A robot builder wants us to supply the servo motor unit for the main axes of its medium six-axis arms: motor, pinion, holding brake and position sensor in one unit, ready to bolt on and plug in. We'd make about 6,000 a year, and it should cost us no more than €380 each. We're a small-motor and gear maker. We can't grind tooth flanks, and we have no tool that cuts a groove in a face close behind a long spigot, so don't count on either.

It must give 4 N·m continuously at 3,000 rpm (1,250 W), 12 N·m for a few seconds, and reach 4,000 rpm unloaded. The drive is three-phase, 240 V, good for 5 A continuous and 15 A peak. With the power off it must hold 8 N·m. The arm's brake output is 24 V, 1 A at most, and can sag by a tenth. Its sensor board reads a one-speed resolver at 7 V and 10 kHz, and the cabinet trips when thermistors in the winding reach 140 °C. The harness ends in a keyed nine-way power socket and a nine-pin D-sub.

The front stands in gearbox oil and mustn't leak. The rear stays dry under the arm's own cover, which screws to the motor with four M4 on a 91 by 30 mm rectangle. The gearbox has a 100 H7 bore, its mouth opened to 106 mm for a depth of 2.5, and four M8 on a 130 mm circle. Its first gear wants a ten-tooth left-hand pinion: normal module 1.25, 20° pressure angle, 20° helix, profile shift +0.3, meshing from 62.5 to 81 mm inside the gearbox's face. Leads aside, keep it within a 140 mm square and 160 mm behind that face. It rides on the arm, so 7 kg at most.

**Design reasoning**

**Ten small teeth, far out**

The pinion sets the hardest load. Ten teeth of module 1.25 at 20° have a pitch diameter of 13.3 mm, so 12 N·m gives 12 / 0.00665 = 1,800 N at the teeth, and the rated 4 N·m gives 600 N. The helix adds 1,800 × tan 20° = 655 N along the shaft, in either direction. All this acts 72 mm ahead of the flange.

A separate pinion would be easy to replace. But its roots lie at 10.9 mm, and with 2 mm of wall under them only 6.9 mm of shaft is left. At the pinion's rear that shaft would see 1,800 N × 10.5 mm / 32 mm³ = 590 MPa. So I cut the teeth in the shaft, which is 16MnCr5, turned, hobbed and case-hardened. We can't grind flanks, so they stay as hobbed.

The hob needs room to run out. A 22 mm seal land straight behind the teeth would stand in its way, so the shaft gets a cove there, which rises at R27 from 10.9 to 17 mm. It thickens as the bending moment grows. Its worst section is about 11.4 mm thick: 1,800 N × 15.5 mm / 144 mm³ = 194 MPa from the tangential force alone. At the bearing the 17 mm seat sees 1,800 N × 33 mm / 482 mm³ = 123 MPa, but its 0.5 mm fillet can double that. Fatigue at both needs a full sum before release. A hardened sleeve, pressed on after hobbing, bridges the cove and gives the oil seal its 22 mm running surface.

The front bearing sits 25 to 39 mm ahead of the flange and the rear one 96 to 107 mm behind it, 133.5 mm apart between centres. The teeth also push the shaft aside with 1,800 × tan 20° / cos 20° = 700 N, which makes 1,930 N in all. At the peak the front one so carries 1,930 × 173.5 / 133.5 = 2,510 N, the rear one only 580 N. I therefore use a 6204 in front, free to slide under a wave washer of 100 N, and let a 6202 at the rear take the thrust both ways. A ring nut clamps its outer ring against the brake's spigot.

**160 mm behind the flange**

Stator, brake, bearing and resolver have to stand in line. If the stator sat wholly behind the housing's joint, which is 14 mm behind the flange, everything after it would move back by 33 mm and the unit would end at 173 mm. So the stack reaches 19 mm forward into the nose, and the front bearing's boss reaches into the coil heads. The unit then ends at 140 mm.

The brake could go in front of the stator for the same total length. But there a weeping oil seal would wet its lining, and its leads would have to cross the stator. It goes behind.

The stator is 90 mm across and 63 mm long, with 12 slots and 8 poles. Each coil sits on one tooth, so its head stands only about 9 mm off the stack. I estimate 0.96 N·m per ampere with 40 turns a coil, still to be tested. That gives 4.2 A at the rated torque and about 13 A at the peak. At 4,000 rpm the winding makes 0.96 / √3 × 419 = 232 V. With 42 turns it would be 244 V, over the drive's 240; with 30, the peak would need 17 A.

The rotor has two rows of eight magnets. Twelve slots and eight poles cog every 15°, so the rows are staggered by half of that. Both cores are the same sintered piece, the second turned end for end on one key. At 4,000 rpm each magnet pulls outward with 11.4 g × 24.5 mm × 419² = 49 N, which a 0.3 mm glass-fibre band holds at about 7 MPa.

**A brake that lets go when hot**

Six springs of 73 N press a disc between two steel plates. The disc bears at a mean radius of 29.4 mm on both faces: 2 × 0.35 × 438 N × 0.0294 m = 9.0 N·m. The coil draws 24 V / 30 Ω = 0.8 A. At 130 °C and 21.6 V only 0.5 A is left, which I estimate still pulls with 800 N across the 0.15 mm gap. The core's inner pole is ground 0.05 mm lower, so that remanence (under 140 N) can't hold the armature. Spacer, armature and disc are each finished to thickness, and the gap needs no shim.

Three small leaf springs on the hub keep the disc from rattling in its splines.

**Three housings, one earth path**

Nose, front cover and rear housing are die-cast in A380 and then turned. At €380 a unit I can't mill the nose from a 2.7 kg block, most of which would become chips. The draft suits the nose: its outside is a cone that leads into the gearbox, with a short parallel pilot at its root. The flange's O-ring groove is cast, with 3° of draft, because we can't cut it.

The stator housing has one section all along, so it is sawn from a 6063-T6 extrusion and turned. It is shrunk on the stack with 0.1 mm. Aluminium outgrows steel by about 0.083 mm on this diameter when both warm by 80 °C, which eats most of the fit. A 4 mm pin therefore keys the stack: 12 N·m at 45 mm is 267 N. It doesn't hold the stack lengthways, so the least fit left when hot is still to be calculated.

Both body joints close bare metal on bare metal and carry the protective earth from the lug at the rear to the flange. Each has an O-ring and a dowel, and four M4 × 60 screws draw both together.

The 180 laminations a motor, over a million a year, pay for a progressive die. The end insulators, the brake's bobbin and the lead duct are moulded in PPS-GF40; slot liners and wedges are PPSU profile cut to length. The brake's plates are blanked and ground. Bearings, seal, resolver, thermistors, magnets, keys and plugs are bought.

**Leads and assembly**

A ring-shaped board behind the coils joins them in star. The three phase leads and two thermistor leads rise from it through a duct, which keeps them off the brake's spinning disc, and leave by a grommet in the rear wall. The brake's two leads join them there, and with the earth they fill eight of the nine ways. The resolver's six wires go to the D-sub.

The brake is closed on a mandrel and slid on the hub in full view, before the rear bearing goes on. Nose, cover and stator frame are joined, and the rotor, with the brake on it, goes in from the rear: its 47 mm bearing passes the 54 mm stator bore. The rear housing comes last and empty, over the leads. The resolver seats in a bore turned in one chucking with the bearing's. Its can turns it to set the angle, and three screws lock it, so it can be changed without opening the motor.

**Check against the brief**

- 4 N·m at 3,000 rpm: to be tested. The estimate is 4.2 A of 5. The copper, at about 1.3 Ω a phase when hot, then makes 3 × 4.2² × 1.3 = 69 W. The brake's coil adds 13 to 19 W, and the iron its own loss. Whether the body sheds all that is open, and needs a heat balance.
- 12 N·m: to be tested, estimated at 13 A of 15.
- 4,000 rpm unloaded: to be tested. An estimated 232 V of 240 leaves little margin; 38 turns would make 220 V, but take 14 A at the peak.
- Hold 8 N·m: 9.0 by calculation. It rests on friction of 0.35, so it is to be tested. Below 0.31 it needs stronger springs.
- Brake supply: 0.8 A, met. Release at 21.6 V when hot is to be tested.
- Resolver, thermistors and the cover's screws: met (one speed, 7 V, 10 kHz; 140 °C; M4 on 91 × 30 mm).
- Plugs: nine ways each, but the buyer must still name their mates and pin order.
- 140 °C: the moulded and extruded insulation bears it (PPS about 200 °C, PPSU 160 °C); the board needs a high-temperature FR4, but the model still names plain FR4.
- Gearbox bore, bolts and tooth data: met, with a 100 h7 pilot, four holes on 130 mm and teeth from 61.5 to 82 mm. The teeth's strength isn't worked out yet.
- Oil-tight: to be tested.
- 140 mm square: met, the flange is 125. 160 mm behind the face: met at 140.
- 7 kg: about 6 kg by estimate, to be weighed.
- €380: not costed, which is due before tooling. Cast housings, hobbed flanks, one rotor core for both rows and a brake without shims serve it.

Some weak spots stay open. Unground, hardened flanks will be noisier and share load less evenly, which the buyer has to judge. The brake gap can't be adjusted, and I estimate that the coil stops lifting once wear has opened it to 0.25 mm. To count the emergency stops until then, we must ask for the arm's inertia. I estimate that the board's inner tracks are good for about 7 A, so the peak must stay short; a few seconds at 13 A may need thicker copper. The resolver's clamp would bend at an M3's usual 1.2 N·m, so its screws get only 0.3.

design.py (build123d, millimetres) builds the pieces and their assembly, and ends with product, the parts list, where each made piece names the folder of its shop programs. Its other words: bodies: what moves as one, the first standing still; joins: how the copies of a body hold; joints: a tree, each at 0 in the pose drawn; after: joints that move first; stops: copies that meet at the end of a range; springs: their two ends; cables: drawn only; order: each copy with the way it comes from, and how far; show: about six seconds of the product at work; beside: lies by the product; part_of: the larger machine; in_place: wound, tied or threaded where it sits; yearly: how many are made in a year; spec: the ratings, loads, sizes and flows of such a product; drives: what moves each axis. Part 1 of 2:

FILE: design.py
"""Main-axis servo motor of an industrial robot: pinion shaft, 12-slot 8-pole motor, spring brake and resolver.

The motor's own frame: z along the shaft from the flange's face to the rear, y up, the label on -x.
"""

from math import acos, atan, cos, degrees, hypot, pi, radians, sin, sqrt, tan

from build123d import *


# Flange, for four M8 screws
FLANGE_W, FLANGE_CORNER_D, FLANGE_T, FLANGE_DRAFT = 125, 148, 10, 1.5
FLANGE_PCD, FLANGE_HOLE = 130, 10
GROOVE_ID, GROOVE_OD, GROOVE_DEPTH = 109, 117, 2.3  # the O-ring 107 x 3 is stretched on its inner wall
GROOVE_DRAFT = 3  # the groove is cast, as no cutter reaches it past the nose
STEP_D, STEP_H = 105, 1
FLANGE_RIM, FLANGE_BOSS_R, FLANGE_WEB_T = 4, 9, 6  # its back is cored out
LEAD_IN = 0.5

# White body: a cylinder with two pads, in two lengths that four screws draw on to the flange
BODY_D, REAR_DRAFT = 100, 0.7
FRAME_Z = 14  # the joint behind the flange
SEAM_Z, REAR_L = 64, 52
TIE_X, TIE_Y = 45.6, 25.9  # the four screws of the seam
PAD_R, RELIEF_R, EAR_T = 5, 5, 3
BLEND_R, RELIEF_EDGE_R, REAR_EDGE_R = 3, 1.2, 1
LABEL_Z, LABEL_RECESS, LABEL_R, LABEL_SIZE = 27, (38, 25), 3.5, (35, 23)
LABEL_X = TIE_X + PAD_R - 0.3
# Both joints of the body close bare metal on bare metal, and so carry the protective earth; an O-ring 90 x 2 seals each.
JOINT_RING_D, JOINT_RING_DEPTH = 96.4, 1.5
SPIGOT_D, SPIGOT_L, SPIGOT_PLAY, SPIGOT_ROOM, THROAT_D = 91, 5, 0.08, 0.5, 87
FRONT_SPIGOT_D, FRONT_SPIGOT_L, STACK_PLAY = 96, 3, 0.2  # it centres the nose, and its end presses the O-ring; the stack stands clear
FRONT_SPIGOT_PLAY = 0.12  # as turned; the shrunk-in stack widens the spigot and leaves it a pilot's play
DOWEL_AT, DOWEL_D, DOWEL_L, DOWEL_OUT, DOWEL_PLAY = (47.5, 18), 3, 8, 3.5, 0.1  # ISO 2338, one at each joint
SHRINK_FIT, PRESS_FIT, PIN_FIT, BEARING_FIT, PILOT_PLAY = 0.1, 0.04, 0.02, 0.006, 0.04  # the bearings' seats are k5
M4_CLEAR, M3_CLEAR, M3_SINK = 4.5, 3.4, 6.8
M4_TAP = dict(d=4, drill=3.3, pitch=0.7)
M3_TAP = dict(d=3, drill=2.5, pitch=0.5)
TIE_L, TIE_VOID, TIE_THREAD, TAP_RUNOUT = 60, 5, 8.2, 1.5

# Nose and front cover
NOSE_D, NOSE_TIP_D, NOSE_Z, NOSE_ROOT_R = 100, 98.4, -50, 1
NOSE_PILOT_L = 6  # parallel, 100 h7 for the gearbox's bore of 100 H7; the cone leads in
NOSE_DRAFT, NOSE_LIP_T, NOSE_MOUTH, NOSE_BOSS, COVER_PILOT_D = 1.2, 8.5, (0.7, 2), (8, 5), 76
PAD_CORE = (2.9, 2.3, 7.5)  # a cored hole in each corner of the pads; one is opened for the dowel
COVER_D, COVER_RIM_T, COVER_H, COVER_GAP, COVER_LAND_D = 96, 4, 9, 0.4, 93
DOME_D, DOME_FOOT_D = 80, 84
COVER_PCD, COVER_THREAD = 86, 9
SCALLOP_AT, SCALLOP_R, SCALLOP_FOOT_R = 48.5, 17.5, 10
POCKET_ID, POCKET_OD, POCKET_DEPTH, POCKET_RIB, POCKET_RIM, POCKET_DRAFT = 42, 69, 4.5, 10, 4.5, 6
COVER_WEB_T, COVER_PILOT_L, COVER_BOSS_D, SEAL_STOP_D, SEAL_STOP_T, WAVE_ID = 2.5, 9, 52.5, 30, 1.2, 41
SEAL_BORE, SEAL_D, SEAL_W, SEAL_SUNK = 22, 35, 6, 0.3
COVER_GROOVE_D, COVER_GROOVE_W, COVER_GROOVE_Z = 73, 2.65, 4.2  # the O-ring 72 x 2 is squeezed by a quarter
COVER_Z = NOSE_Z - COVER_GAP
FRAME_START_Z = FRAME_Z - FRONT_SPIGOT_L

# Bearings (bore, outside, width)
FRONT_BEARING, FRONT_BEARING_Z = (20, 47, 14), -39  # 6204, floating
REAR_BEARING, REAR_BEARING_Z = (15, 35, 11), 96  # 6202, fixed
WAVE_GAP = 2
RING_NUT_D, RING_NUT_PITCH, RING_NUT_BORE, RING_NUT_TIP, RING_NUT_SLOT = 36, 1, 30, (34.4, 1.5), (3, 2)  # M36 x 1
REAR_BEARING_END = REAR_BEARING_Z + REAR_BEARING[2]

# Pinion and shaft
TIP_Z, TEETH_END_Z, SLEEVE_Z = -82, -61.5, -62
MODULE, TEETH, HELIX, SHIFT, PRESSURE_ANGLE = 1.25, 10, -20, 0.3, 20  # left hand; the flanks stay as hobbed, not ground
PITCH_D = MODULE * TEETH / cos(radians(HELIX))
PINION_D = PITCH_D + 2 * MODULE * (1 + SHIFT)
PINION_CHAMFER, CENTRE_D = 0.8, 4.5
SLEEVE_R = 1.5  # its round nose leads the seal's lip on
SLEEVE_SEAT_D = 17
# Under the seal's sleeve a cove rises from the teeth's roots to the seat, and clears a hob of 46 that is swivelled to the helix.
# It thickens as the bending moment grows: 65 MPa at the rated torque, 195 at the peak.
NECK_D, NECK_R, COVE_R = 10.9, 1.5, 27
NECK_Z = TEETH_END_Z + NECK_R
SHOULDER_D, ROTOR_SEAT_D, HUB_BORE, TAIL_D = 26, 24, 20, 19.5
SHOULDER_R = 0.5  # the fillet at each end of the front bearing's seat; the chamfers of sleeve and bearing clear it
HUB_SEAT_D = HUB_BORE - 0.03
NUT_THREAD_L, RESOLVER_STOP_D, END_THREAD_D, END_THREAD_L = 7, 11.6, 8, 5
TAB_W, TAB_FLOOR, RELIEF_W = 4, 5.5, 2  # the lock washer's slot and the threads' reliefs
ROTOR_KEY = dict(w=8, h=7, length=63, sunk=4, room=3.3)  # DIN 6885
HUB_KEY = dict(w=6, h=6, length=10, sunk=3.5, room=2.8)  # DIN 6885, tight in both keyways
RESOLVER_KEY = dict(w=3, h=3, length=8, sunk=1.8, room=1.4)  # DIN 6885
CLIP_GROOVE_D, CLIP_GROOVE_W, CLIP_T = 19, 1.3, 1.2  # DIN 471 20

# Stator
SLOTS, SHEETS, SHEET_T = 12, 180, 0.35
STATOR_D, STATOR_BORE, STACK_Z = 90, 54, -19
STACK_L = SHEETS * SHEET_T
STACK_END = STACK_Z + STACK_L
TOOTH_W, SHOE_X, YOKE_X, SLOT_MOUTH, SLOT_R = 7.5, 28.3, 39.5, 2.5, 0.5
STATOR_PIN_D, STATOR_PIN_AT, STATOR_PIN_ANGLE = 4, 43.3, 165  # ISO 2338, under the label; it keys the stack behind a tooth
PEG_AT, PEG_ANGLES, PEG_D, PEG_L, PEG_PLAY = 41.5, (90, 180, 270), 2, 2.5, 0.4  # insulator and board fit one way only
INSULATOR_D, INSULATOR_T, TOOTH_CAP, GUARD_T, GUARD_H, GUARD_W = 85.4, 2.6, 1, 1.2, 10.5, 12
GUARD_X = YOKE_X + 0.3 + GUARD_T / 2
# Liners, wedges and insulators leave 2.9 of creepage or more from the winding to the stack.
LINER_T, LINER_R, LINER_LIP, LINER_L = 0.5, 0.2, 0.25, STACK_L + 2 * INSULATOR_T
WEDGE_T, WEDGE_REACH, WEDGE_TOP = 0.7, 4.6, 40
COIL_X, COIL_GAP, WIRE_D = (29.5, 38.9), 1, 0.8  # room for 45 turns, and a gap for the winding needle
COIL_END_AT = (35, 3)  # where its two ends rise to the board
BOARD_D, BOARD_BORE, BOARD_T, BOARD_PEG_D, COIL_HOLE, LEAD_HOLE = 85, 56, 1.6, 1, 1, 1.4
BOARD_Z = STACK_END + GUARD_H
COIL_ANGLES = [(k + 0.5) * 360 / SLOTS for k in range(SLOTS)]
PTC_SIZE, PTC_X, PTC_COILS, PTC_HOLE, PTC_HOLE_AT = (3, 5, 2), 32, (11, 0, 1), 1.2, (37, 2.5)  # one on a coil of each phase
LEAD_PADS = [(39.3, y) for y in (-5, 0, 5)]  # they keep 2.5 from the housing
DUCT_X, DUCT_SIZE, DUCT_WALL, DUCT_DRAFT, DUCT_PEG_AT = 38.5, (15.5, 6.5), 1, 0.5, (33.6, 2.8)

# Rotor
POLES, ROWS, STAGGER = 8, 2, 7.5
ROTOR_D, MAGNET_T, MAGNET_ARC, RIB_H, BAND_T = 46, 3, 38, 1.2, 0.3
ROW_L = STACK_L / ROWS
ROTOR_LEAD_IN = (0.4, 1)

# Brake
BRAKE_D, CORE_L, CORE_BORE, CORE_SPIGOT_L = 84, 21, 31, 2
WINDOW_ID, WINDOW_OD, WINDOW_DEPTH = 48, 67, 16  # the coil's groove
RESIDUAL_GAP = 0.05  # the inner pole is ground this much lower, so that remanence (under 140 N) can't hold the armature
BRAKE_PCD, BOLT_ANGLES, MOUNT_ANGLES = (BRAKE_D + WINDOW_OD) / 2, (60, 180, 300), (45, 135, 255)  # it fits the housing one way only
BOLT_THREAD, MOUNT_THREAD = 8.5, 9.5
NOTCH_X, NOTCH_W, NOTCH_R = 34.7, 17, 3  # for the lead duct
SPRINGS, SPRING_POCKET_D, SPRING_POCKET_L = 6, 6.4, 14
SPRING_ANGLES = [(k + 0.5) * 360 / SPRINGS for k in range(SPRINGS)]
SPRING_D, SPRING_WIRE, SPRING_COILS, SPRING_FREE = 6, 1.1, 8, 18.8  # 73 N each as fitted
STROKE, ARMATURE_T, ARMATURE_BORE, ARMATURE_PLAY = 0.15, 4.8, 37, 0.15
DISC_D, DISC_T, DISC_RELIEF, PLATE_T, PLATE_BORE = 67, 4, (50, 0.3), 3.9, 46  # the disc bears outside its relief
SPACER_D, SPACER_BORE, SPACER_PILOT_D, SPACER_PILOT_L = 7, 3.2, 5, 1.8
SPLINES, SPLINE_ROOT_D, SPLINE_TIP_D, SPLINE_FOOT_W, SPLINE_TOP_W, SPLINE_PLAY, SPLINE_ROOM = 15, 31, 36, 4, 2.8, 0.08, 0.2
FLANK = degrees(atan((SPLINE_FOOT_W - SPLINE_TOP_W) / (SPLINE_TIP_D - SPLINE_ROOT_D)))
HUB_Z, HUB_L, HUB_TEETH_L, HUB_BOSS_D, HUB_CONE = 62.5, 12, 7, 30.6, (1.5, 2)  # the boss and its cone centre the disc
LEAF_T, LEAF_R, LEAF_W, LEAF_ROOM, LEAF_PRELOAD, LEAF_TEETH = 0.15, 0.6, 1.6, 0.6, 0.25, (2, 7, 12)  # 2.3 N each against spline play
LEAF_HOOK, LEAF_HOOK_LEAN = 2.1, 13  # the hooks grip lightly, as spreading them lowers the crown
BOBBIN_L, BOBBIN_T, BOBBIN_R, BOBBIN_TAPER, BOBBIN_PLAY, COIL_LEAD_AT, COIL_LEAD_HOLE = 15.5, 1, 0.4, 0.15, 0.15, 29, 4
CORE_BACK_Z = REAR_BEARING_Z - CORE_SPIGOT_L
CORE_Z = CORE_BACK_Z - CORE_L
BOBBIN_Z = CORE_Z + WINDOW_DEPTH - BOBBIN_L
SPACER_L = STROKE + ARMATURE_T + DISC_T
SPRING_Z = CORE_Z - STROKE
SPRING_L = SPRING_POCKET_L + STROKE
DISC_Z = CORE_Z - SPACER_L

# Inside and rear face of the rear housing
ROOM_D, ROOM_DRAFT, REAR_WALL_T, RECESS_D, RECESS_DEPTH = 89, 1.3, 4.5, 86.6, 5
REAR_BOSS_D, POST_D, REAR_RIB_T, REAR_BOSS_DRAFT = 43, 8, 3, 3
LEAD_HOLE_AT, LEAD_HOLE_D, GROMMET_BORE = 36, 10, 7
EARTH_AT, EARTH_ANGLE, EARTH_THREAD, EARTH_WASHER_T, LUG_T = 36, 25, 8, 0.5, 0.8
HOOD_X, HOOD_Y, HOOD_THREAD = 45.5, 15, 8  # M4 for the robot's motor cover
RECESS_Z = SEAM_Z + REAR_L - RECESS_DEPTH

# Resolver and its can
CAN_D, CAN_END_Z, CAN_LEAD_Z, CAN_HOLE_D, CAN_TURN = 50, 140, 127, 7, -10
CAN_FOOT_D, CAN_FOOT_T, CAN_WALL, CAN_DRAFT, CAN_RIBS, CAN_RIB_T = 56, 2, 2.5, 1.8, 6, 3
CAN_GAP, CAN_PLAY, CAN_LUG = 0.3, 0.1, 2  # the foot stands off, so that the clamp presses the can on the resolver
CLAMP_ID, CLAMP_OD, CLAMP_T, CLAMP_PCD, CLAMP_EAR_R, CLAMP_THREAD = 51.6, 59, 2.5, 63, 5.5, 8.5
CLAMP_ANGLES = (90, 210, 330)
RESOLVER_D, RESOLVER_GAP_D, RESOLVER_BORE, RESOLVER_L, RESOLVER_Z = 36.8, 23, 9.5, 16, 115  # size 15
RESOLVER_SEAT_L, RESOLVER_PLAY = 4, (0.02, 0.01)  # the play of its stator and of its rotor
CAN_Z = RECESS_Z + CAN_GAP
BOSS_END_Z = RESOLVER_Z + RESOLVER_SEAT_L
SHAFT_END_Z = RESOLVER_Z + RESOLVER_L + END_THREAD_L

# Plugs
PLUG_W, PLUG_H, PLUG_L, PLUG_PITCH, PLUG_MOUTH, PLUG_DIMPLE_Z = 18, 14.6, 32.5, 4.8, 8.5, 19
PLUG_WAY_D, PLUG_WELL, PLUG_CONTACT_Z, PLUG_KEY = 3, (4, 5), 9, 1
PLUG_RAIL_T, PLUG_CHANNEL, PLUG_EAR = 1.3, 1.2, (1.5, 2)
SKIRT_L, SKIRT_PROUD, SKIRT_T, SKIRT_LIP = 9, 1.6, 1.3, 3
LATCH_X, LATCH_T, LATCH_W, LATCH_Z, LATCH_PIVOT_Z = 9.8, 1.4, 3.6, 4, 17
LATCH_PAD, LATCH_GROOVES, LATCH_HOOK = (1.2, 5.5, 8.5), 2, (0.8, 3)
DSUB_FLANGE, DSUB_HOLES, DSUB_PITCH = (30.8, 12.5), 25, (2.74, 2.84)  # IEC 60807-3, shell E


def polar(r, angle):
    return r * cos(radians(angle)), r * sin(radians(angle))


def slope(height, angle):
    return height * tan(radians(angle))


def half_section(points, radii=None):
    """A half section (r, z) to revolve about z; radii: {corner's number: radius}."""
    with BuildSketch() as section:
        Polygon(*points, align=None)
        for k, radius in (radii or {}).items():
            fillet(section.vertices().sort_by_distance((*points[k], 0))[0], radius)
    return Plane.XZ * section.sketch


def ring(outer_d, inner_d, z=0):
    with BuildSketch(Plane.XY.offset(z)) as annulus:
        Circle(outer_d / 2)
        Circle(inner_d / 2, mode=Mode.SUBTRACT)
    return annulus.sketch


def tapped(tap, thread):
    """A blind tapped hole from z = 0 toward +z: the thread, the drill's run-out and its point."""
    r, core, depth = tap["d"] / 2, tap["drill"] / 2, thread + TAP_RUNOUT
    with BuildPart() as hole:
        revolve(half_section([(0, 0), (r, 0), (r, thread), (core, thread), (core, depth), (0, depth + slope(core, 20))]), Axis.Z)
    return hole.part


def drilled(d, depth):
    """A blind hole from z = 0 toward +z, with the drill's point."""
    with BuildPart() as hole:
        revolve(half_section([(0, 0), (d / 2, 0), (d / 2, depth), (0, depth + slope(d / 2, 20))]), Axis.Z)
    return hole.part


def bent_strip(back, thickness, inner_r):
    """The section of a strip that is bent one way only, from the corners of its outer face."""
    with BuildSketch() as section:
        with BuildLine():
            FilletPolyline(*back, radius=inner_r + thickness)
            turns_left = (Vector(back[1]) - Vector(back[0])).cross(Vector(back[2]) - Vector(back[1])).Z > 0
            offset(amount=thickness, side=Side.LEFT if turns_left else Side.RIGHT)
        make_face()
    return section.sketch


def facing_front(x, y, z):
    return Pos(x, y, z) * Rot(180, 0, 0)


def corners(x, y):
    return [(x, y), (-x, y), (-x, -y), (x, -y)]


def body_outline(grow, z=0):
    """The white body's section, grown from its size at the seam."""
    with BuildSketch(Plane.XY.offset(z)) as outline:
        Circle(BODY_D / 2 + grow)
        RectangleRounded(2 * (TIE_X + PAD_R + grow), 2 * (TIE_Y + PAD_R + grow), PAD_R + grow)
        fillet([v for v in outline.vertices() if abs(hypot(v.X, v.Y) - BODY_D / 2 - grow) < 1e-4 and abs(v.Y) > 1], BLEND_R - grow)
    return outline.sketch


def body_skin(joint, start, end, angle):
    """A cast length of the body; its draft runs through the joint, where it has the body's size."""
    with BuildPart() as skin:
        extrude(body_outline(slope(joint - start, angle), start), end - start)
        draft(skin.faces().sort_by(Axis.Z)[1:-1], Plane.XY.offset(start), angle)
    return skin.part


# Housings


def nose_outline():
    """The nose's turned outside (r, z), from its tip to the flange's face."""
    return [(NOSE_TIP_D / 2 - 0.4, NOSE_Z), (NOSE_TIP_D / 2, NOSE_Z + 0.4), (NOSE_D / 2, -STEP_H - NOSE_PILOT_L), (NOSE_D / 2, -STEP_H),
            (STEP_D / 2, -STEP_H), (STEP_D / 2, 0)]


def nose_bores():
    """The cover's pilot from the front, and from the rear the stator housing's pilot and the stack's room, as (r, z) from each mouth."""
    pilot, seat, room, floor = COVER_PILOT_D / 2, FRONT_SPIGOT_D / 2, (STATOR_D + SHRINK_FIT + STACK_PLAY) / 2, FRAME_START_Z - JOINT_RING_DEPTH
    return ([(pilot + NOSE_MOUTH[0], NOSE_Z), (pilot, NOSE_Z + NOSE_MOUTH[1]), (pilot, NOSE_Z + NOSE_LIP_T + 1)],
            [(seat + 0.3, FRAME_Z), (seat, FRAME_Z - 0.3), (seat, floor), (room + 0.3, floor), (room, floor - 0.3), (room, STACK_Z - 1), (room - 2, STACK_Z - 3)])


def flange_groove(stock=0.0):
    inner, outer, lean = GROOVE_ID / 2, GROOVE_OD / 2, slope(GROOVE_DEPTH + stock, GROOVE_DRAFT)
    with BuildPart() as groove:
        revolve(half_section([(inner - lean, -stock), (outer + lean, -stock), (outer, GROOVE_DEPTH), (inner, GROOVE_DEPTH)], {2: 0.6, 3: 0.6}), Axis.Z)
    return groove.part


def nose_room(stock):
    """The stator's room as cast, round the bosses of the cover's screws behind the lip"""
    mouth, lip, (boss_d, boss_h) = STATOR_D / 2 - 0.25, NOSE_Z + NOSE_LIP_T, NOSE_BOSS
    with BuildPart() as room:
        revolve(half_section([(0, FRAME_Z + stock), (mouth + slope(stock, NOSE_DRAFT), FRAME_Z + stock), (mouth - slope(FRAME_Z - lip, NOSE_DRAFT), lip), (0, lip)]), Axis.Z)
        with Locations((0, 0, lip)), PolarLocations(COVER_PCD / 2, 3):
            Cone(boss_d / 2 + slope(boss_h, 5), boss_d / 2, boss_h, align=(Align.CENTER, Align.CENTER, Align.MIN), mode=Mode.SUBTRACT)
        fillet([e for e in room.edges() if abs(e.bounding_box().size.Z - boss_h) < 0.01 and hypot(e.center().X, e.center().Y) > COVER_PCD / 2], 1)
        fillet(room.faces().sort_by(Axis.Z)[0].edges(), 0.8)
    return room.part


def nose_blank(stock=0.0):
    """Nose and flange as the die forms them; stock lies on the faces that are turned."""
    back = FRAME_Z + stock
    cast = [(NOSE_TIP_D / 2 + stock, NOSE_Z - stock), (NOSE_D / 2 + 1.3 * stock, -STEP_H - stock), (STEP_D / 2 + stock, -STEP_H - stock), (STEP_D / 2 + 1.2 * stock, 0)]
    outside = cast if stock else nose_outline()
    with BuildPart() as blank:
        with BuildSketch(Plane.XY.offset(-stock)) as flange:
            Rectangle(FLANGE_W + 2 * slope(stock, FLANGE_DRAFT), FLANGE_W + 2 * slope(stock, FLANGE_DRAFT))
            Circle(FLANGE_CORNER_D / 2 + slope(stock, FLANGE_DRAFT), mode=Mode.INTERSECT)
            fillet(flange.vertices(), 2.5)
        extrude(amount=FLANGE_T + stock, taper=FLANGE_DRAFT)
        fillet(blank.edges().group_by(Axis.Z)[-1], 0.8)
        with BuildSketch(Plane.XY.offset(FLANGE_T)) as pocket:
            Rectangle(FLANGE_W - 2 * FLANGE_RIM, FLANGE_W - 2 * FLANGE_RIM)
            with PolarLocations(FLANGE_PCD / 2 + FLANGE_BOSS_R, 4, 45):
                SlotCenterToCenter(2 * FLANGE_BOSS_R, 2 * FLANGE_BOSS_R, mode=Mode.SUBTRACT)
            Circle(FLANGE_CORNER_D / 2 - FLANGE_RIM, mode=Mode.INTERSECT)
            fillet([v for v in pocket.vertices() if hypot(v.X, v.Y) > FLANGE_PCD / 2 + 1], 2.5)
        extrude(amount=FLANGE_WEB_T - FLANGE_T, taper=5, mode=Mode.SUBTRACT)
        add(body_skin(FRAME_Z, FLANGE_WEB_T, back, FLANGE_DRAFT))
        fillet(blank.faces().filter_by(Plane.XY).sort_by(Axis.Z)[1].edges(), 1)
        revolve(half_section([(0, outside[0][1]), *outside, (0, 0)], {len(outside) - 2: NOSE_ROOT_R}), Axis.Z)
        add(flange_groove(stock), mode=Mode.SUBTRACT)
        add(nose_room(stock), mode=Mode.SUBTRACT)
        with Locations(*[facing_front(x, y, back) for x, y in corners(*DOWEL_AT)]):
            Cone(PAD_CORE[0] / 2, PAD_CORE[1] / 2, PAD_CORE[2] + stock, align=(Align.CENTER, Align.CENTER, Align.MIN), mode=Mode.SUBTRACT)
    return blank.part


def make_nose():
    with BuildPart() as nose:
        add(nose_blank())
        for bore in nose_bores():
            revolve(half_section([(0, bore[0][1]), *bore, (0, bore[-1][1])]), Axis.Z, mode=Mode.SUBTRACT)
        with Locations(*[facing_front(*polar(FLANGE_PCD / 2, 45 + 90 * k), 0) for k in range(4)]):
            CounterSinkHole(FLANGE_HOLE / 2, FLANGE_HOLE / 2 + 0.3, FLANGE_T + 1, 90)
        with Locations((0, 0, NOSE_Z)), PolarLocations(COVER_PCD / 2, 3):
            add(tapped(M4_TAP, COVER_THREAD), mode=Mode.SUBTRACT)
        with Locations(*[facing_front(x, y, FRAME_Z) for x, y in corners(TIE_X, TIE_Y)]):
            add(tapped(M4_TAP, TIE_THREAD), mode=Mode.SUBTRACT)
        with Locations(facing_front(*DOWEL_AT, FRAME_Z)):
            add(drilled(DOWEL_D + DOWEL_PLAY, DOWEL_OUT + 1), mode=Mode.SUBTRACT)
    return nose.part


def frame_section(bore):
    """The stator housing's extruded section, with a void for each long screw."""
    with BuildSketch() as section:
        add(body_outline(0))
        Circle(bore / 2, mode=Mode.SUBTRACT)
        with Locations(*corners(TIE_X, TIE_Y)):
            Circle(TIE_VOID / 2, mode=Mode.SUBTRACT)
    return section.sketch


def make_stator_housing():
    bore, spigot, end = STATOR_D / 2, (SPIGOT_D - SPIGOT_PLAY) / 2, SEAM_Z + SPIGOT_L
    front, start = (FRONT_SPIGOT_D - FRONT_SPIGOT_PLAY) / 2, FRAME_START_Z
    with BuildPart() as housing:
        extrude(Plane.XY.offset(FRAME_Z) * frame_section(THROAT_D), SEAM_Z - FRAME_Z)
        revolve(half_section([(THROAT_D / 2, SEAM_Z), (spigot, SEAM_Z), (spigot, end - LEAD_IN), (spigot - LEAD_IN, end), (THROAT_D / 2, end)]), Axis.Z)
        # The spigot for the nose, and the stator's seat with its shoulder
        revolve(half_section([(THROAT_D / 2, start), (front - LEAD_IN, start), (front, start + LEAD_IN), (front, FRAME_Z), (THROAT_D / 2, FRAME_Z)]), Axis.Z)
        revolve(half_section([(0, start), (bore + 0.3, start), (bore, start + 0.3), (bore, STACK_END), (0, STACK_END)]), Axis.Z, mode=Mode.SUBTRACT)
        with Locations(Pos(*DOWEL_AT, FRAME_Z), facing_front(*DOWEL_AT, SEAM_Z)):
            add(drilled(DOWEL_D - PIN_FIT, DOWEL_L - DOWEL_OUT + 1), mode=Mode.SUBTRACT)
        with BuildSketch(Plane((0, 0, LABEL_Z), z_dir=(*polar(1, STATOR_PIN_ANGLE), 0))):
            Circle((STATOR_PIN_D - PIN_FIT) / 2)
        extrude(amount=BODY_D, mode=Mode.SUBTRACT)
        with BuildSketch(Plane((-LABEL_X, 0, LABEL_Z), x_dir=(0, 1, 0), z_dir=(-1, 0, 0))):
            RectangleRounded(*LABEL_RECESS, LABEL_R)
        extrude(amount=2, mode=Mode.SUBTRACT)
    return housing.part


def rear_housing_blank(stock=0.0):
    """The rear housing as the die forms it, from the seam at z = 0; stock lies on the faces that are turned."""
    recess, boss_top, boss_end = REAR_L - RECESS_DEPTH, CORE_BACK_Z - SEAM_Z - stock, BOSS_END_Z - SEAM_Z + stock
    floor = recess - REAR_WALL_T
    relief = 30
    with BuildPart() as blank:
        add(body_skin(0, -stock, REAR_L, REAR_DRAFT))
        with BuildSketch(Plane.XY.offset(EAR_T)):
            with Locations(*corners(TIE_X - RELIEF_R + relief / 2, TIE_Y - RELIEF_R + relief / 2)):
                RectangleRounded(relief, relief, RELIEF_R)
        extrude(amount=REAR_L, taper=-REAR_DRAFT, mode=Mode.SUBTRACT)
        along = [e for e in blank.edges() if abs(e.bounding_box().size.Z - REAR_L + EAR_T) < 0.01]
        fillet([e for e in along if hypot(e.center().X, e.center().Y) > BODY_D / 2 - 1], RELIEF_EDGE_R)
        fillet(blank.faces().sort_by(Axis.Z)[-1].edges(), REAR_EDGE_R)
        # The brake's room, the bearing boss, the brake's posts and the bosses of the tapped holes
        revolve(half_section([(0, -stock), (ROOM_D / 2 + slope(stock, ROOM_DRAFT), -stock), (ROOM_D / 2 - slope(floor, ROOM_DRAFT), floor), (0, floor)]),
                Axis.Z, mode=Mode.SUBTRACT)
        boss = REAR_BOSS_D / 2 - slope(stock, REAR_BOSS_DRAFT)
        revolve(half_section([(0, boss_top), (boss, boss_top), (boss + slope(floor - boss_top, REAR_BOSS_DRAFT), floor), (0, floor)]), Axis.Z)
        reach = (ROOM_D - BRAKE_PCD) / 2 - 1
        with BuildSketch(Plane.XY.offset(boss_top)):
            with Locations(*[Rot(0, 0, a) * Pos((BRAKE_PCD + reach) / 2, 0) for a in MOUNT_ANGLES]):
                SlotCenterToCenter(reach, POST_D - 2 * slope(stock, REAR_BOSS_DRAFT))
        extrude(amount=floor - boss_top + 0.5, taper=-REAR_BOSS_DRAFT)
        with BuildSketch(Plane.XY.offset(floor - 9)):
            with Locations(*[Rot(0, 0, a) * Pos((REAR_BOSS_D + BRAKE_PCD) / 4 - 0.2, 0) for a in MOUNT_ANGLES]):
                Rectangle((BRAKE_PCD - REAR_BOSS_D) / 2 + 1, REAR_RIB_T)
        extrude(amount=9.5, taper=-REAR_BOSS_DRAFT)
        with BuildSketch(Plane.XY.offset(floor - 8)):
            with Locations(polar(EARTH_AT, EARTH_ANGLE), *[polar(CLAMP_PCD / 2, a) for a in CLAMP_ANGLES]):
                Circle(4)
        extrude(amount=8.5, taper=-REAR_BOSS_DRAFT)
        fillet(blank.faces().filter_by(Plane.XY).filter_by_position(Axis.Z, floor - 0.01, floor + 0.01).edges(), 0.8)
        # The recess for the resolver's clamp and the screw heads, round the boss that seats the resolver
        revolve(half_section([(0, recess), (RECESS_D / 2, recess), (RECESS_D / 2 + slope(RECESS_DEPTH + 1, 5), REAR_L + 1), (0, REAR_L + 1)],
                             {1: 0.8}), Axis.Z, mode=Mode.SUBTRACT)
        revolve(half_section([(0, recess - 1), (CAN_FOOT_D / 2, recess - 1), (CAN_FOOT_D / 2, recess), (REAR_BOSS_D / 2, recess),
                              (REAR_BOSS_D / 2 - slope(boss_end - recess, REAR_BOSS_DRAFT), boss_end), (0, boss_end)], {3: 0.8}), Axis.Z)
    return blank.part


def rear_bores():
    """The O-ring's counterbore and the spigot's pilot, and the one bore that seats both bearing and resolver, as (r, z) from the seam."""
    pilot, depth, seat, resolver = SPIGOT_D / 2, SPIGOT_L + SPIGOT_ROOM, REAR_BEARING[1] / 2, (RESOLVER_D + RESOLVER_PLAY[0]) / 2
    boss_top, step, boss_end = CORE_BACK_Z - SEAM_Z, RESOLVER_Z - SEAM_Z, BOSS_END_Z - SEAM_Z
    return ([(JOINT_RING_D / 2, 0), (JOINT_RING_D / 2, JOINT_RING_DEPTH), (pilot + 0.3, JOINT_RING_DEPTH), (pilot, JOINT_RING_DEPTH + 0.3), (pilot, depth)],
            [(seat + LEAD_IN, boss_top), (seat, boss_top + LEAD_IN), (seat, step), (resolver, step), (resolver, boss_end - LEAD_IN),
             (resolver + LEAD_IN, boss_end)])


def make_rear_housing():
    recess, boss_top = REAR_L - RECESS_DEPTH, CORE_BACK_Z - SEAM_Z
    with BuildPart() as housing:
        add(rear_housing_blank())
        for bore in rear_bores():
            revolve(half_section([(0, bore[0][1]), *bore, (0, bore[-1][1])]), Axis.Z, mode=Mode.SUBTRACT)
        with BuildSketch(Plane.XY.offset(REAR_BEARING_END - SEAM_Z)):
            Circle(RING_NUT_D / 2)
        extrude(amount=RESOLVER_Z - REAR_BEARING_END, mode=Mode.SUBTRACT)
        with BuildSketch():
            with Locations(*corners(TIE_X, TIE_Y)):
                Circle(M4_CLEAR / 2)
        extrude(amount=EAR_T, mode=Mode.SUBTRACT)
        with Locations(DOWEL_AT):
            add(drilled(DOWEL_D + DOWEL_PLAY, DOWEL_OUT + 1), mode=Mode.SUBTRACT)
        with BuildSketch(Plane.XY.offset(boss_top)):
            with Locations(*[polar(BRAKE_PCD / 2, a) for a in MOUNT_ANGLES]):
                Circle(M4_CLEAR / 2)
            with Locations((LEAD_HOLE_AT, 0)):
                Circle(LEAD_HOLE_D / 2)
        extrude(amount=recess - boss_top, mode=Mode.SUBTRACT)
        with Locations(*[facing_front(*polar(CLAMP_PCD / 2, a), recess) for a in CLAMP_ANGLES]):
            add(tapped(M3_TAP, CLAMP_THREAD), mode=Mode.SUBTRACT)
        with Locations(facing_front(*polar(EARTH_AT, EARTH_ANGLE), recess)):
            add(tapped(M4_TAP, EARTH_THREAD), mode=Mode.SUBTRACT)
        with Locations(*[facing_front(x, y, REAR_L) for x, y in corners(HOOD_X, HOOD_Y)]):
            add(tapped(M4_TAP, HOOD_THREAD), mode=Mode.SUBTRACT)
    return housing.part


def make_ring_nut():  # it clamps the rear bearing's outer ring against the brake core's spigot
    length, bore, outer, (tip_d, tip_l) = RESOLVER_Z - REAR_BEARING_END, RING_NUT_BORE / 2, RING_NUT_D / 2, RING_NUT_TIP
    with BuildPart() as nut:
        revolve(half_section([(bore, 0), (tip_d / 2, 0), (tip_d / 2, tip_l), (outer, tip_l), (outer, length - 0.6), (outer - 0.6, length), (bore, length)]), Axis.Z)
        with BuildSketch(Plane.XY.offset(length)):
            with PolarLocations(outer, 4):
                Rectangle(RING_NUT_D / 2, RING_NUT_SLOT[0])
        extrude(amount=-RING_NUT_SLOT[1], mode=Mode.SUBTRACT)
    return nut.part


def front_cover_blank(stock=0.0):
    """The cover as the die forms it, with the rim's back at z = 0; stock lies on the faces that are turned."""
    web, boss_end = POCKET_DEPTH + COVER_WEB_T - COVER_H, FRONT_BEARING_Z + FRONT_BEARING[2] - COVER_Z + stock
    pilot, pilot_end = (COVER_PILOT_D - PILOT_PLAY) / 2 + stock, COVER_PILOT_L + stock
    inner, boss, joint = COVER_PILOT_D / 2 - 4.5, COVER_BOSS_D / 2 - slope(stock, 2), COVER_GAP + stock
    with BuildPart() as blank:
        revolve(half_section([(0, -COVER_H), (DOME_D / 2, -COVER_H), (DOME_FOOT_D / 2, -COVER_RIM_T), (COVER_D / 2 - slope(COVER_RIM_T, 3), -COVER_RIM_T),
                              (COVER_D / 2 + slope(joint, 3), joint), (pilot + stock, joint), (pilot, pilot_end), (inner + slope(pilot_end - web, 3), pilot_end),
                              (inner, web), (boss + slope(boss_end - web, 2), web), (boss, boss_end), (0, boss_end)],
                             {1: 0.8, 2: 1, 3: 0.6, 8: 1, 9: 1} | ({5: 0.5} if stock else {})), Axis.Z)
        with Locations((0, 0, -COVER_H)), PolarLocations(SCALLOP_AT, 3):
            Cone(SCALLOP_R, SCALLOP_FOOT_R, COVER_H - COVER_RIM_T, align=(Align.CENTER, Align.CENTER, Align.MIN), mode=Mode.SUBTRACT)
        with BuildSketch(Plane.XY.offset(-COVER_H)) as pockets:
            add(ring(POCKET_OD, POCKET_ID))
            with PolarLocations(SCALLOP_AT, 3):
                Circle(SCALLOP_R + POCKET_RIM, mode=Mode.SUBTRACT)
            with PolarLocations(POCKET_OD / 4, 3):
                Rectangle(POCKET_OD / 2, POCKET_RIB, mode=Mode.SUBTRACT)
            fillet(pockets.vertices(), 2.5)
        extrude(amount=POCKET_DEPTH, taper=POCKET_DRAFT, mode=Mode.SUBTRACT)
        fillet(blank.faces().filter_by(Plane.XY).group_by(Axis.Z)[1].edges(), 1)
    return blank.part


def cover_bores():
    """The seal's bore from the front and the bearing's from the rear, as (r, z) from each mouth to the seal's stop."""
    seal_floor, seat_floor = SEAL_SUNK + SEAL_W - COVER_H, FRONT_BEARING_Z - WAVE_GAP - COVER_Z
    boss_end, seat = FRONT_BEARING_Z + FRONT_BEARING[2] - COVER_Z, FRONT_BEARING[1] / 2
    return ([(SEAL_D / 2 + 0.3, -COVER_H), (SEAL_D / 2, 0.8 - COVER_H), (SEAL_D / 2, seal_floor), (SEAL_STOP_D / 2, seal_floor)],
            [(seat + LEAD_IN, boss_end), (seat, boss_end - LEAD_IN), (seat, seat_floor), (WAVE_ID / 2, seat_floor), (WAVE_ID / 2, seal_floor + SEAL_STOP_T),
             (SEAL_STOP_D / 2, seal_floor + SEAL_STOP_T)])


def make_front_cover():
    (front, rear), pilot = cover_bores(), (COVER_PILOT_D - PILOT_PLAY) / 2
    with BuildPart() as cover:
        add(front_cover_blank())
        revolve(half_section([(0, front[0][1]), *front, *rear[::-1], (0, rear[0][1])]), Axis.Z, mode=Mode.SUBTRACT)
        chamfer([e for e in cover.edges().filter_by(GeomType.CIRCLE) if abs(e.radius - pilot) < 1e-4 and e.center().Z > 1], LEAD_IN)
        extrude(ring(COVER_D + 1, COVER_LAND_D), COVER_GAP, mode=Mode.SUBTRACT)
        extrude(ring(COVER_PILOT_D, COVER_GROOVE_D, COVER_GROOVE_Z), COVER_GROOVE_W, mode=Mode.SUBTRACT)
        with PolarLocations(COVER_PCD / 2, 3):
            Hole(M4_CLEAR / 2)
    return cover.part


def sensor_can_blank():
    """The can as the die forms it, from its foot at z = 0."""
    length = CAN_END_Z - CAN_Z
    top, foot, inner, roof = CAN_D / 2 - 0.3, CAN_FOOT_D / 2, CAN_D / 2 - CAN_WALL, length - CAN_WALL
    rib_from, stop = BOSS_END_Z + 0.5 - CAN_Z, RESOLVER_Z + RESOLVER_L - CAN_Z
    rib, seat = RESOLVER_D / 2 - 2, (RESOLVER_D + CAN_PLAY) / 2
    with BuildPart() as blank:
        revolve(half_section([(0, length), (top, length), (top + slope(length - CAN_FOOT_T, 1), CAN_FOOT_T), (foot - 0.1, CAN_FOOT_T), (foot, 0),
                              (inner, 0), (inner - slope(roof, CAN_DRAFT), roof), (0, roof)], {1: 1, 2: 0.5}), Axis.Z)
        # Ribs whose steps press the resolver's stator on the ring nut, and a lug in its notch
        with BuildSketch(Plane.XY.offset(rib_from)):
            with PolarLocations((rib + inner + 0.5) / 2, CAN_RIBS, 180 / CAN_RIBS):
                RectangleRounded(inner + 0.5 - rib, CAN_RIB_T, 0.5)
        extrude(amount=roof - rib_from + 0.5, taper=-CAN_DRAFT)
        revolve(half_section([(0, rib_from), (seat + slope(stop - rib_from, CAN_DRAFT), rib_from), (seat, stop), (0, stop)], {2: 0.4}), Axis.Z, mode=Mode.SUBTRACT)
        with BuildSketch(Plane.XY.offset(stop - CAN_LUG)):
            with Locations(((rib + inner + 0.5) / 2, 0)):
                RectangleRounded(inner + 0.5 - rib, CAN_RIB_T, 0.5)
        extrude(amount=roof - stop + CAN_LUG + 0.5, taper=-CAN_DRAFT)
        fillet(blank.faces().filter_by(Plane.XY).sort_by(Axis.Z)[-2].edges(), 0.6)
    return blank.part


def make_sensor_can():
    with BuildPart() as can:
        add(sensor_can_blank())
        with BuildSketch(Plane((0, 0, CAN_LEAD_Z - CAN_Z), z_dir=(-1, 0, 0))):
            Circle(CAN_HOLE_D / 2)
        extrude(amount=CAN_D, mode=Mode.SUBTRACT)
    return can.part


def make_resolver_clamp():
    ears = [polar(CLAMP_PCD / 2, a) for a in CLAMP_ANGLES]
    with BuildPart() as clamp:
        with BuildSketch() as outline:
            Circle(CLAMP_OD / 2)
            with Locations(*ears):
                Circle(CLAMP_EAR_R)
            fillet([v for v in outline.vertices() if abs(hypot(v.X, v.Y) - CLAMP_OD / 2) < 1e-4 and abs(v.Y) > 1], 4)
            Circle(CLAMP_ID / 2, mode=Mode.SUBTRACT)
            with Locations(*ears):
                Circle(M3_CLEAR / 2, mode=Mode.SUBTRACT)
        extrude(amount=CLAMP_T)
    return clamp.part


# Shaft and rotor


def tooth_gap():
    """One gap of the pinion in the transverse plane, beside the tooth on +x."""
    alpha = atan(tan(radians(PRESSURE_ANGLE)) / cos(radians(HELIX)))
    base, root, tip = PITCH_D / 2 * cos(alpha), PITCH_D / 2 - MODULE * (1.25 - SHIFT), PINION_D / 2 + 0.3
    half_tooth = (pi / 2 + 2 * SHIFT * tan(radians(PRESSURE_ANGLE))) / TEETH + tan(alpha) - alpha
    radii = [base + (tip - base) * (k / 5) ** 1.5 for k in range(6)]
    flank = [(r, degrees(half_tooth - tan(acos(base / r)) + acos(base / r))) for r in radii]
    pitch, foot = 360 / TEETH, flank[0][1]
    with BuildSketch() as gap:
        with BuildLine():
            near = Spline(*[polar(r, a) for r, a in flank])
            far = Spline(*[polar(r, pitch - a) for r, a in flank])
            Polyline(near @ 1, polar(tip + 1, pitch / 2), far @ 1)
            Spline(near @ 0, polar(root + 0.25, foot + 0.8), polar(root, pitch / 2), polar(root + 0.25, pitch - foot - 0.8), far @ 0)
        make_face()
    return gap.sketch.face()


def shaft_steps():
    """The shaft's diameters, each with the z at which it ends."""
    return [(PINION_D, TEETH_END_Z), (SLEEVE_SEAT_D + PRESS_FIT / 2, FRONT_BEARING_Z + 0.3),
            (FRONT_BEARING[0] + BEARING_FIT, FRONT_BEARING_Z + FRONT_BEARING[2]), (SHOULDER_D, STACK_Z), (ROTOR_SEAT_D + PRESS_FIT, STACK_END - 2),
            (ROTOR_SEAT_D - 0.5, HUB_Z), (HUB_SEAT_D, HUB_Z + HUB_L + 4), (TAIL_D, REAR_BEARING_Z), (REAR_BEARING[0] + BEARING_FIT, REAR_BEARING_END - 1),
            (REAR_BEARING[0], REAR_BEARING_END + NUT_THREAD_L), (RESOLVER_STOP_D, RESOLVER_Z),
            (RESOLVER_BORE - RESOLVER_PLAY[1], RESOLVER_Z + RESOLVER_L - RELIEF_W), (END_THREAD_D, SHAFT_END_Z)]


def shaft_profile():
    """The turned outline (r, z) from tip to tail, with a lead-in on every step."""
    steps = shaft_steps()
    points = [(PINION_D / 2 - PINION_CHAMFER, TIP_Z), (PINION_D / 2, TIP_Z + PINION_CHAMFER)]
    for (d, z), (next_d, _) in zip(steps, steps[1:]):
        edge = min(0.3, abs(next_d - d) / 2)
        step = [(d / 2, z), (next_d / 2 - edge, z), (next_d / 2, z + 0.3)] if next_d > d else [(d / 2, z - 0.3), (d / 2 - edge, z), (next_d / 2, z)]
        points += [p for k, p in enumerate(step) if k == 0 or hypot(p[0] - step[k - 1][0], p[1] - step[k - 1][1]) > 1e-6]
    return points + [(END_THREAD_D / 2, SHAFT_END_Z - 0.7), (END_THREAD_D / 2 - 0.7, SHAFT_END_Z)]


def filleted_corners():
    """The inside corners (r, z) at the front bearing, where the tooth force bends the shaft most."""
    return [(d / 2, z) for d, z in shaft_steps()[1:3]]


def hob_cove():
    """The room for the hob's run-out (r, z): the top and the foot of the teeth's rear face, the cove's lowest point and its end on the seat."""
    neck, rise = NECK_D / 2, (SLEEVE_SEAT_D + PRESS_FIT / 2 - NECK_D) / 2
    return [(neck + rise, TEETH_END_Z), (neck + NECK_R, TEETH_END_Z), (neck, NECK_Z), (neck + rise, NECK_Z + sqrt(rise * (2 * COVE_R - rise)))]


def thread_reliefs():
    """Diameter, start and width of the groove behind each thread; each lies under the part that its nut clamps."""
    return [(REAR_BEARING[0] - 1.5, REAR_BEARING_END - RELIEF_W, RELIEF_W), (END_THREAD_D - 1.8, RESOLVER_Z + RESOLVER_L - RELIEF_W, RELIEF_W)]


def shaft_keys():
    """Each key, with the x of its keyway's floor and the z of its middle."""
    seats = [(ROTOR_KEY, ROTOR_SEAT_D, STACK_Z + 2 + ROTOR_KEY["length"] / 2), (HUB_KEY, HUB_SEAT_D, HUB_Z + HUB_L / 2),
             (RESOLVER_KEY, RESOLVER_BORE, RESOLVER_Z + RESOLVER_L / 2)]
    return [(key, d / 2 - key["sunk"], z) for key, d, z in seats]


def keyway(key, bore, play=0.0):
    """A hub's keyway on +x."""
    with BuildSketch() as way:
        RectangleRounded(bore / 2 + key["room"], key["w"] + play, 0.15, align=(Align.MIN, Align.CENTER))
    return way.sketch


def make_shaft():
    face, twist = NECK_Z - TIP_Z, degrees(tan(radians(HELIX)) / (PITCH_D / 2))
    centre, (top, foot, low, end) = CENTRE_D / 2, hob_cove()
    outline = [(0, TIP_Z + centre * sqrt(3)), (centre, TIP_Z), *shaft_profile(), (1.5, SHAFT_END_Z), (0, SHAFT_END_Z - 1.5 * sqrt(3))]
    with BuildPart() as shaft:
        revolve(half_section(outline, {outline.index(corner): SHOULDER_R for corner in filleted_corners()}), Axis.Z)
        # The cove in which the hob runs out
        with BuildSketch(Plane.XZ):
            with BuildLine():
                RadiusArc(foot, low, NECK_R)
                RadiusArc(low, end, COVE_R)
                Polyline(end, (SEAL_BORE / 2, end[1]), (SEAL_BORE / 2, top[1]), foot)
            make_face()
        revolve(axis=Axis.Z, mode=Mode.SUBTRACT)
        gap = Solid.extrude_linear_with_rotation(Pos(0, 0, TIP_Z) * tooth_gap(), (0, 0, TIP_Z), (0, 0, face), twist * face)
        with PolarLocations(0, TEETH):
            add(gap, mode=Mode.SUBTRACT)
        # Keyways, the brake hub's circlip groove, the threads' reliefs and the lock washer's slot
        for key, floor, z in shaft_keys():
            with BuildSketch(Plane((floor, 0, z), x_dir=(0, 0, 1), z_dir=(1, 0, 0))):
                SlotOverall(key["length"], key["w"])
            extrude(amount=key["h"], mode=Mode.SUBTRACT)
        extrude(ring(HUB_SEAT_D + 1, CLIP_GROOVE_D, HUB_Z + HUB_L), CLIP_GROOVE_W, mode=Mode.SUBTRACT)
        for d, z, width in thread_reliefs():
            extrude(ring(TAIL_D, d, z), width, mode=Mode.SUBTRACT)
        with BuildSketch(Plane((TAB_FLOOR, 0, REAR_BEARING_END + 4), x_dir=(0, 0, 1), z_dir=(1, 0, 0))):
            SlotOverall(12, TAB_W)
        extrude(amount=TAB_W, mode=Mode.SUBTRACT)
    return shaft.part


def make_seal_sleeve():
    length, outer, bore = FRONT_BEARING_Z - SLEEVE_Z, SEAL_BORE / 2, SLEEVE_SEAT_D / 2
    with BuildPart() as sleeve:
        revolve(half_section([(bore, 0), (outer, 0), (outer, length), (bore + SHOULDER_R, length), (bore, length - SHOULDER_R)], {1: SLEEVE_R}), Axis.Z)
    return sleeve.part


def rotor_outline():
    """A circle with a rib between each two magnets; the poles lie half the stagger off the keyway."""
    rib_w = ROTOR_D * sin(radians(360 / POLES - MAGNET_ARC) / 2) - 0.4
    with BuildSketch() as outline:
        Circle(ROTOR_D / 2)
        with PolarLocations(ROTOR_D / 2, POLES, 180 / POLES - STAGGER / 2):
            RectangleRounded(2 * RIB_H, rib_w, 0.4)
    return outline.sketch


def rotor_bore():
    bore, (flare, depth) = ROTOR_SEAT_D / 2, ROTOR_LEAD_IN
    return [(bore + flare, 0), (bore, depth), (bore, ROW_L - depth), (bore + flare, ROW_L)]


def make_rotor_core():  # the second is turned end for end on the same key, which staggers the rows
    with BuildPart() as core:
        extrude(rotor_outline(), ROW_L)
        revolve(half_section([(0, 0), *rotor_bore(), (0, ROW_L)]), Axis.Z, mode=Mode.SUBTRACT)
        extrude(keyway(ROTOR_KEY, ROTOR_SEAT_D, PILOT_PLAY), ROW_L, mode=Mode.SUBTRACT)
    return core.part


def make_magnet():
    r = ROTOR_D / 2
    with BuildPart() as magnet:
        revolve(Rot(0, 0, -MAGNET_ARC / 2) * half_section([(r + 0.03, 0.1), (r + MAGNET_T, 0.1), (r + MAGNET_T, ROW_L - 0.1), (r + 0.03, ROW_L - 0.1)]), Axis.Z, MAGNET_ARC)
    return magnet.part


def make_magnet_band():
    with BuildPart() as band:
        extrude(ring(ROTOR_D + 2 * (MAGNET_T + BAND_T), ROTOR_D + 2 * MAGNET_T), STACK_L)
    return band.part

# Stator


def slot_wall():
    """One half of a slot, which lies on +x: the shoe's tip, the two corners at the tooth and the slot's bottom."""
    half = radians(180 / SLOTS)
    shoe, yoke, side = SHOE_X, YOKE_X, TOOTH_W / 2
    on_tooth = [(shoe, shoe * tan(half) - SLOT_MOUTH / 2 / cos(half)), (shoe, side), (yoke, side), (yoke, yoke * tan(half))]
    return [(x * cos(half) + y * sin(half), y * cos(half) - x * sin(half)) for x, y in on_tooth]


def slot_outline():
    """A slot's corners, from the bore round to the bore."""
    wall = [(STATOR_BORE / 2 - 1, -SLOT_MOUTH / 2), *slot_wall()]
    return wall + [(x, -y) for x, y in wall[-2::-1]]


def slotted_ring(outer_d, inner_d):
    with BuildSketch() as slot:
        Polygon(*slot_outline(), align=None)
        fillet([v for v in slot.vertices() if v.X > STATOR_BORE / 2], SLOT_R)
    with BuildSketch() as sheet:
        add(ring(outer_d, inner_d))
        with PolarLocations(0, SLOTS, 180 / SLOTS):
            add(slot.sketch, mode=Mode.SUBTRACT)
    return sheet.sketch


def pin_notch():
    """The notch that slides on the housing's pin, in the lamination's own frame."""
    with BuildSketch() as notch:
        with PolarLocations(STATOR_PIN_AT - 0.2, 1, STATOR_PIN_ANGLE - COIL_ANGLES[0]):
            RectangleRounded(STATOR_PIN_D, STATOR_PIN_D + DOWEL_PLAY, 0.4, align=(Align.MIN, Align.CENTER))
    return notch.sketch


def make_lamination():  # teeth on x
    with BuildPart() as lamination:
        extrude(slotted_ring(STATOR_D + SHRINK_FIT, STATOR_BORE), SHEET_T, (0, 0, 1))
        extrude(pin_notch(), SHEET_T, mode=Mode.SUBTRACT)
        with Locations(*[polar(PEG_AT, a) for a in PEG_ANGLES]):
            Hole((PEG_D + PEG_PLAY) / 2)
    return lamination.part


def liner_back():
    """The liner's outer face, which lies on the slot's wall; its two flaps run on past the shoes' tips."""
    tip, shoe, *rest = slot_wall()
    flap = Vector(tip) + (Vector(tip) - Vector(shoe)).normalized() * LINER_LIP
    half = [(flap.X, flap.Y), shoe, *rest]
    return half + [(x, -y) for x, y in half[-2::-1]]


def make_slot_liner():
    with BuildPart() as liner:
        extrude(bent_strip(liner_back(), LINER_T, LINER_R), LINER_L, (0, 0, 1))
    return liner.part


def make_slot_wedge():  # its bar shuts the slot's mouth over the liner's flaps, and its stem parts the two phases
    half, flap = 180 / SLOTS, SHOE_X + LINER_T
    under, over = ((Rot(0, 0, -half) * Pos(x, WEDGE_REACH)).position for x in (flap, flap + WEDGE_T))
    crook = (flap + WEDGE_T) / cos(radians(half)) - slope(WEDGE_T / 2, half)
    side = [(under.X, under.Y), (over.X, over.Y), (crook, -WEDGE_T / 2), (WEDGE_TOP, -WEDGE_T / 2)]
    with BuildPart() as wedge:
        with BuildSketch() as section:
            Polygon((flap / cos(radians(half)), 0), *side, *[(x, -y) for x, y in side[::-1]], align=None)
            fillet(section.vertices(), 0.3)
        extrude(amount=LINER_L, dir=(0, 0, 1))
    return wedge.part


def make_insulator():  # it lies on the stack at z = 0
    with BuildPart() as insulator:
        extrude(slotted_ring(INSULATOR_D, STATOR_BORE + 0.6), INSULATOR_T, (0, 0, 1))
        with BuildSketch(Plane.XY.offset(INSULATOR_T)):
            with PolarLocations((SHOE_X + YOKE_X) / 2, SLOTS):
                Rectangle(YOKE_X - SHOE_X - 1, TOOTH_W - 0.4)
        extrude(amount=TOOTH_CAP, taper=40)
        for x, width, height in ((SHOE_X - 0.05, TOOTH_W - 1.2, GUARD_H - 3), (GUARD_X, GUARD_W, GUARD_H)):
            with BuildSketch(Plane.XY.offset(INSULATOR_T)):
                with PolarLocations(x, SLOTS):
                    Rectangle(GUARD_T + 0.2, width)
            extrude(amount=height - INSULATOR_T, taper=1)
        # Pegs into the stack, and into the board
        with BuildSketch():
            with Locations(*[polar(PEG_AT, a) for a in PEG_ANGLES]):
                Circle(PEG_D / 2)
        extrude(amount=-PEG_L, taper=1)
        with BuildSketch(Plane.XY.offset(GUARD_H)):
            with Locations(*[polar(GUARD_X, a) for a in PEG_ANGLES]):
                Circle(BOARD_PEG_D / 2)
        extrude(amount=BOARD_T, taper=1)
    return insulator.part


def coil_build(x):
    """How thick the winding lies on the tooth at x."""
    return x * tan(pi / SLOTS) - COIL_GAP - TOOTH_W / 2 - LINER_T


def make_coil():
    """40 turns of 0.8 mm wire round the tooth on +x, about the stack's middle; its two ends rise to the board"""
    window_w, window_l = TOOTH_W + 2 * LINER_T, STACK_L + 2 * (INSULATOR_T + TOOTH_CAP)
    with BuildPart() as coil:
        for x in COIL_X:
            build = coil_build(x)
            with BuildSketch(Plane.YZ.offset(x)):
                RectangleRounded(window_w + 2 * build, window_l + 2 * build, build + 1)
        loft(ruled=True)
        with BuildSketch(Plane.YZ):
            RectangleRounded(window_w, window_l, 0.9)
        extrude(amount=YOKE_X, mode=Mode.SUBTRACT)
        with BuildSketch(Plane.XY.offset(window_l / 2 + 1)):
            with Locations(COIL_END_AT, (COIL_END_AT[0], -COIL_END_AT[1])):
                Circle(WIRE_D / 2)
        extrude(amount=STACK_L / 2 + GUARD_H + BOARD_T + 0.8 - window_l / 2 - 1)
    return coil.part


def coil_ends():
    """For each coil, where its start and its end meet the board."""
    r, side = hypot(*COIL_END_AT), degrees(atan(COIL_END_AT[1] / COIL_END_AT[0]))
    return [(polar(r, a - side), polar(r, a + side)) for a in COIL_ANGLES]


def board_holes():
    """The bare holes, each with its diameter: for the insulator's pegs, the duct's pegs and the thermistors' leads."""
    pegs = [polar(GUARD_X, COIL_ANGLES[0] + a) for a in PEG_ANGLES] + [(DUCT_PEG_AT[0], side * DUCT_PEG_AT[1]) for side in (-1, 1)]
    return [(p, BOARD_PEG_D + PEG_PLAY) for p in pegs] + [((PTC_HOLE_AT[0], side * PTC_HOLE_AT[1]), PTC_HOLE) for side in (-1, 1)]


def make_connection_board():
    with BuildPart() as board:
        with BuildSketch():
            add(ring(BOARD_D, BOARD_BORE))
            with Locations(*[p for ends in coil_ends() for p in ends]):
                Circle(COIL_HOLE / 2, mode=Mode.SUBTRACT)
            with Locations(*LEAD_PADS):
                Circle(LEAD_HOLE / 2, mode=Mode.SUBTRACT)
            for place, d in board_holes():
                with Locations(place):
                    Circle(d / 2, mode=Mode.SUBTRACT)
        extrude(amount=BOARD_T)
    return board.part


def make_lead_duct():  # it stands on the board at z = 0, and leads the stator's wires past the brake to the grommet
    length, (width, depth), (peg_x, peg_y) = CORE_BACK_Z - BOARD_Z - BOARD_T, DUCT_SIZE, DUCT_PEG_AT
    with BuildPart() as duct:
        with BuildSketch():
            with Locations((DUCT_X, 0)):
                SlotOverall(width, depth, rotation=90)
        extrude(amount=length, taper=DUCT_DRAFT)
        with BuildSketch():
            with Locations(((peg_x - 1.2 + DUCT_X) / 2, 0)):
                RectangleRounded(DUCT_X - peg_x + 1.2, 2 * peg_y + 2.4, 1)
        extrude(amount=DUCT_WALL, taper=1)
        with BuildSketch():
            with Locations((DUCT_X, 0)):
                SlotOverall(width - 2 * DUCT_WALL, depth - 2 * DUCT_WALL, rotation=90)
        extrude(amount=length, taper=DUCT_DRAFT, mode=Mode.SUBTRACT)
        with BuildSketch():
            with Locations((peg_x, -peg_y), (peg_x, peg_y)):
                Circle(BOARD_PEG_D / 2)
        extrude(amount=-BOARD_T, taper=1)
    return duct.part


def make_thermistor():  # it lies on the coil's head at z = 0
    with BuildPart() as bead:
        Box(*PTC_SIZE, align=(Align.CENTER, Align.CENTER, Align.MIN))
        fillet(bead.edges().filter_by(Axis.Y), 0.6)
    return bead.part


# Brake


def duct_notch():
    with BuildSketch() as notch:
        with Locations((NOTCH_X, 0)):
            RectangleRounded(NOTCH_W, NOTCH_W, NOTCH_R, align=(Align.MIN, Align.CENTER))
    return notch.sketch


def brake_plate(bore):
    """The blank of armature and end plate."""
    with BuildSketch() as plate:
        add(ring(BRAKE_D, bore))
        add(duct_notch(), mode=Mode.SUBTRACT)
        fillet(plate.vertices().group_by(Axis.X)[-1], 2.5)
    return plate.sketch


def make_brake_core():  # the pole face at z = 0
    bore, outer, spigot, end = CORE_BORE / 2, BRAKE_D / 2, (REAR_BEARING[1] - PILOT_PLAY) / 2, CORE_L + CORE_SPIGOT_L
    with BuildPart() as core:
        revolve(half_section([(bore + 0.3, 0), (outer - 0.3, 0), (outer, 0.3), (outer, CORE_L - LEAD_IN), (outer - LEAD_IN, CORE_L), (spigot, CORE_L),
                              (spigot, end - 0.3), (spigot - 0.3, end), (bore, end), (bore, 0.3)]), Axis.Z)
        extrude(ring(WINDOW_OD, WINDOW_ID), WINDOW_DEPTH, mode=Mode.SUBTRACT)
        extrude(ring(WINDOW_OD, CORE_BORE), RESIDUAL_GAP, mode=Mode.SUBTRACT)
        extrude(duct_notch(), CORE_L, mode=Mode.SUBTRACT)
        for angles, d, depth in ((SPRING_ANGLES, SPRING_POCKET_D, SPRING_POCKET_L), (BOLT_ANGLES, SPACER_PILOT_D, SPACER_PILOT_L + 0.2)):
            with BuildSketch():
                with Locations(*[polar(BRAKE_PCD / 2, a) for a in angles]):
                    Circle(d / 2)
            extrude(amount=depth, mode=Mode.SUBTRACT)
        with Locations((COIL_LEAD_AT, 0)):
            Hole(COIL_LEAD_HOLE / 2)
        with Locations(*[polar(BRAKE_PCD / 2, a) for a in BOLT_ANGLES]):
            add(tapped(M3_TAP, BOLT_THREAD), mode=Mode.SUBTRACT)
        with Locations(*[facing_front(*polar(BRAKE_PCD / 2, a), CORE_L) for a in MOUNT_ANGLES]):
            add(tapped(M4_TAP, MOUNT_THREAD), mode=Mode.SUBTRACT)
    return core.part


def make_brake_bobbin():
    inner, outer, rim = WINDOW_ID / 2 + BOBBIN_PLAY, WINDOW_OD / 2 - BOBBIN_PLAY, BOBBIN_T - BOBBIN_TAPER
    with BuildPart() as bobbin:
        revolve(half_section([(inner + BOBBIN_TAPER, 0), (outer, 0), (outer, rim), (inner + BOBBIN_T, BOBBIN_T), (inner + BOBBIN_T, BOBBIN_L - BOBBIN_T),
                              (outer, BOBBIN_L - rim), (outer, BOBBIN_L), (inner, BOBBIN_L)], {3: BOBBIN_R, 4: BOBBIN_R}), Axis.Z)
        with Locations((COIL_LEAD_AT + 2, 0, BOBBIN_L)):
            Box(8, COIL_LEAD_HOLE, 2 * BOBBIN_T, mode=Mode.SUBTRACT)
    return bobbin.part
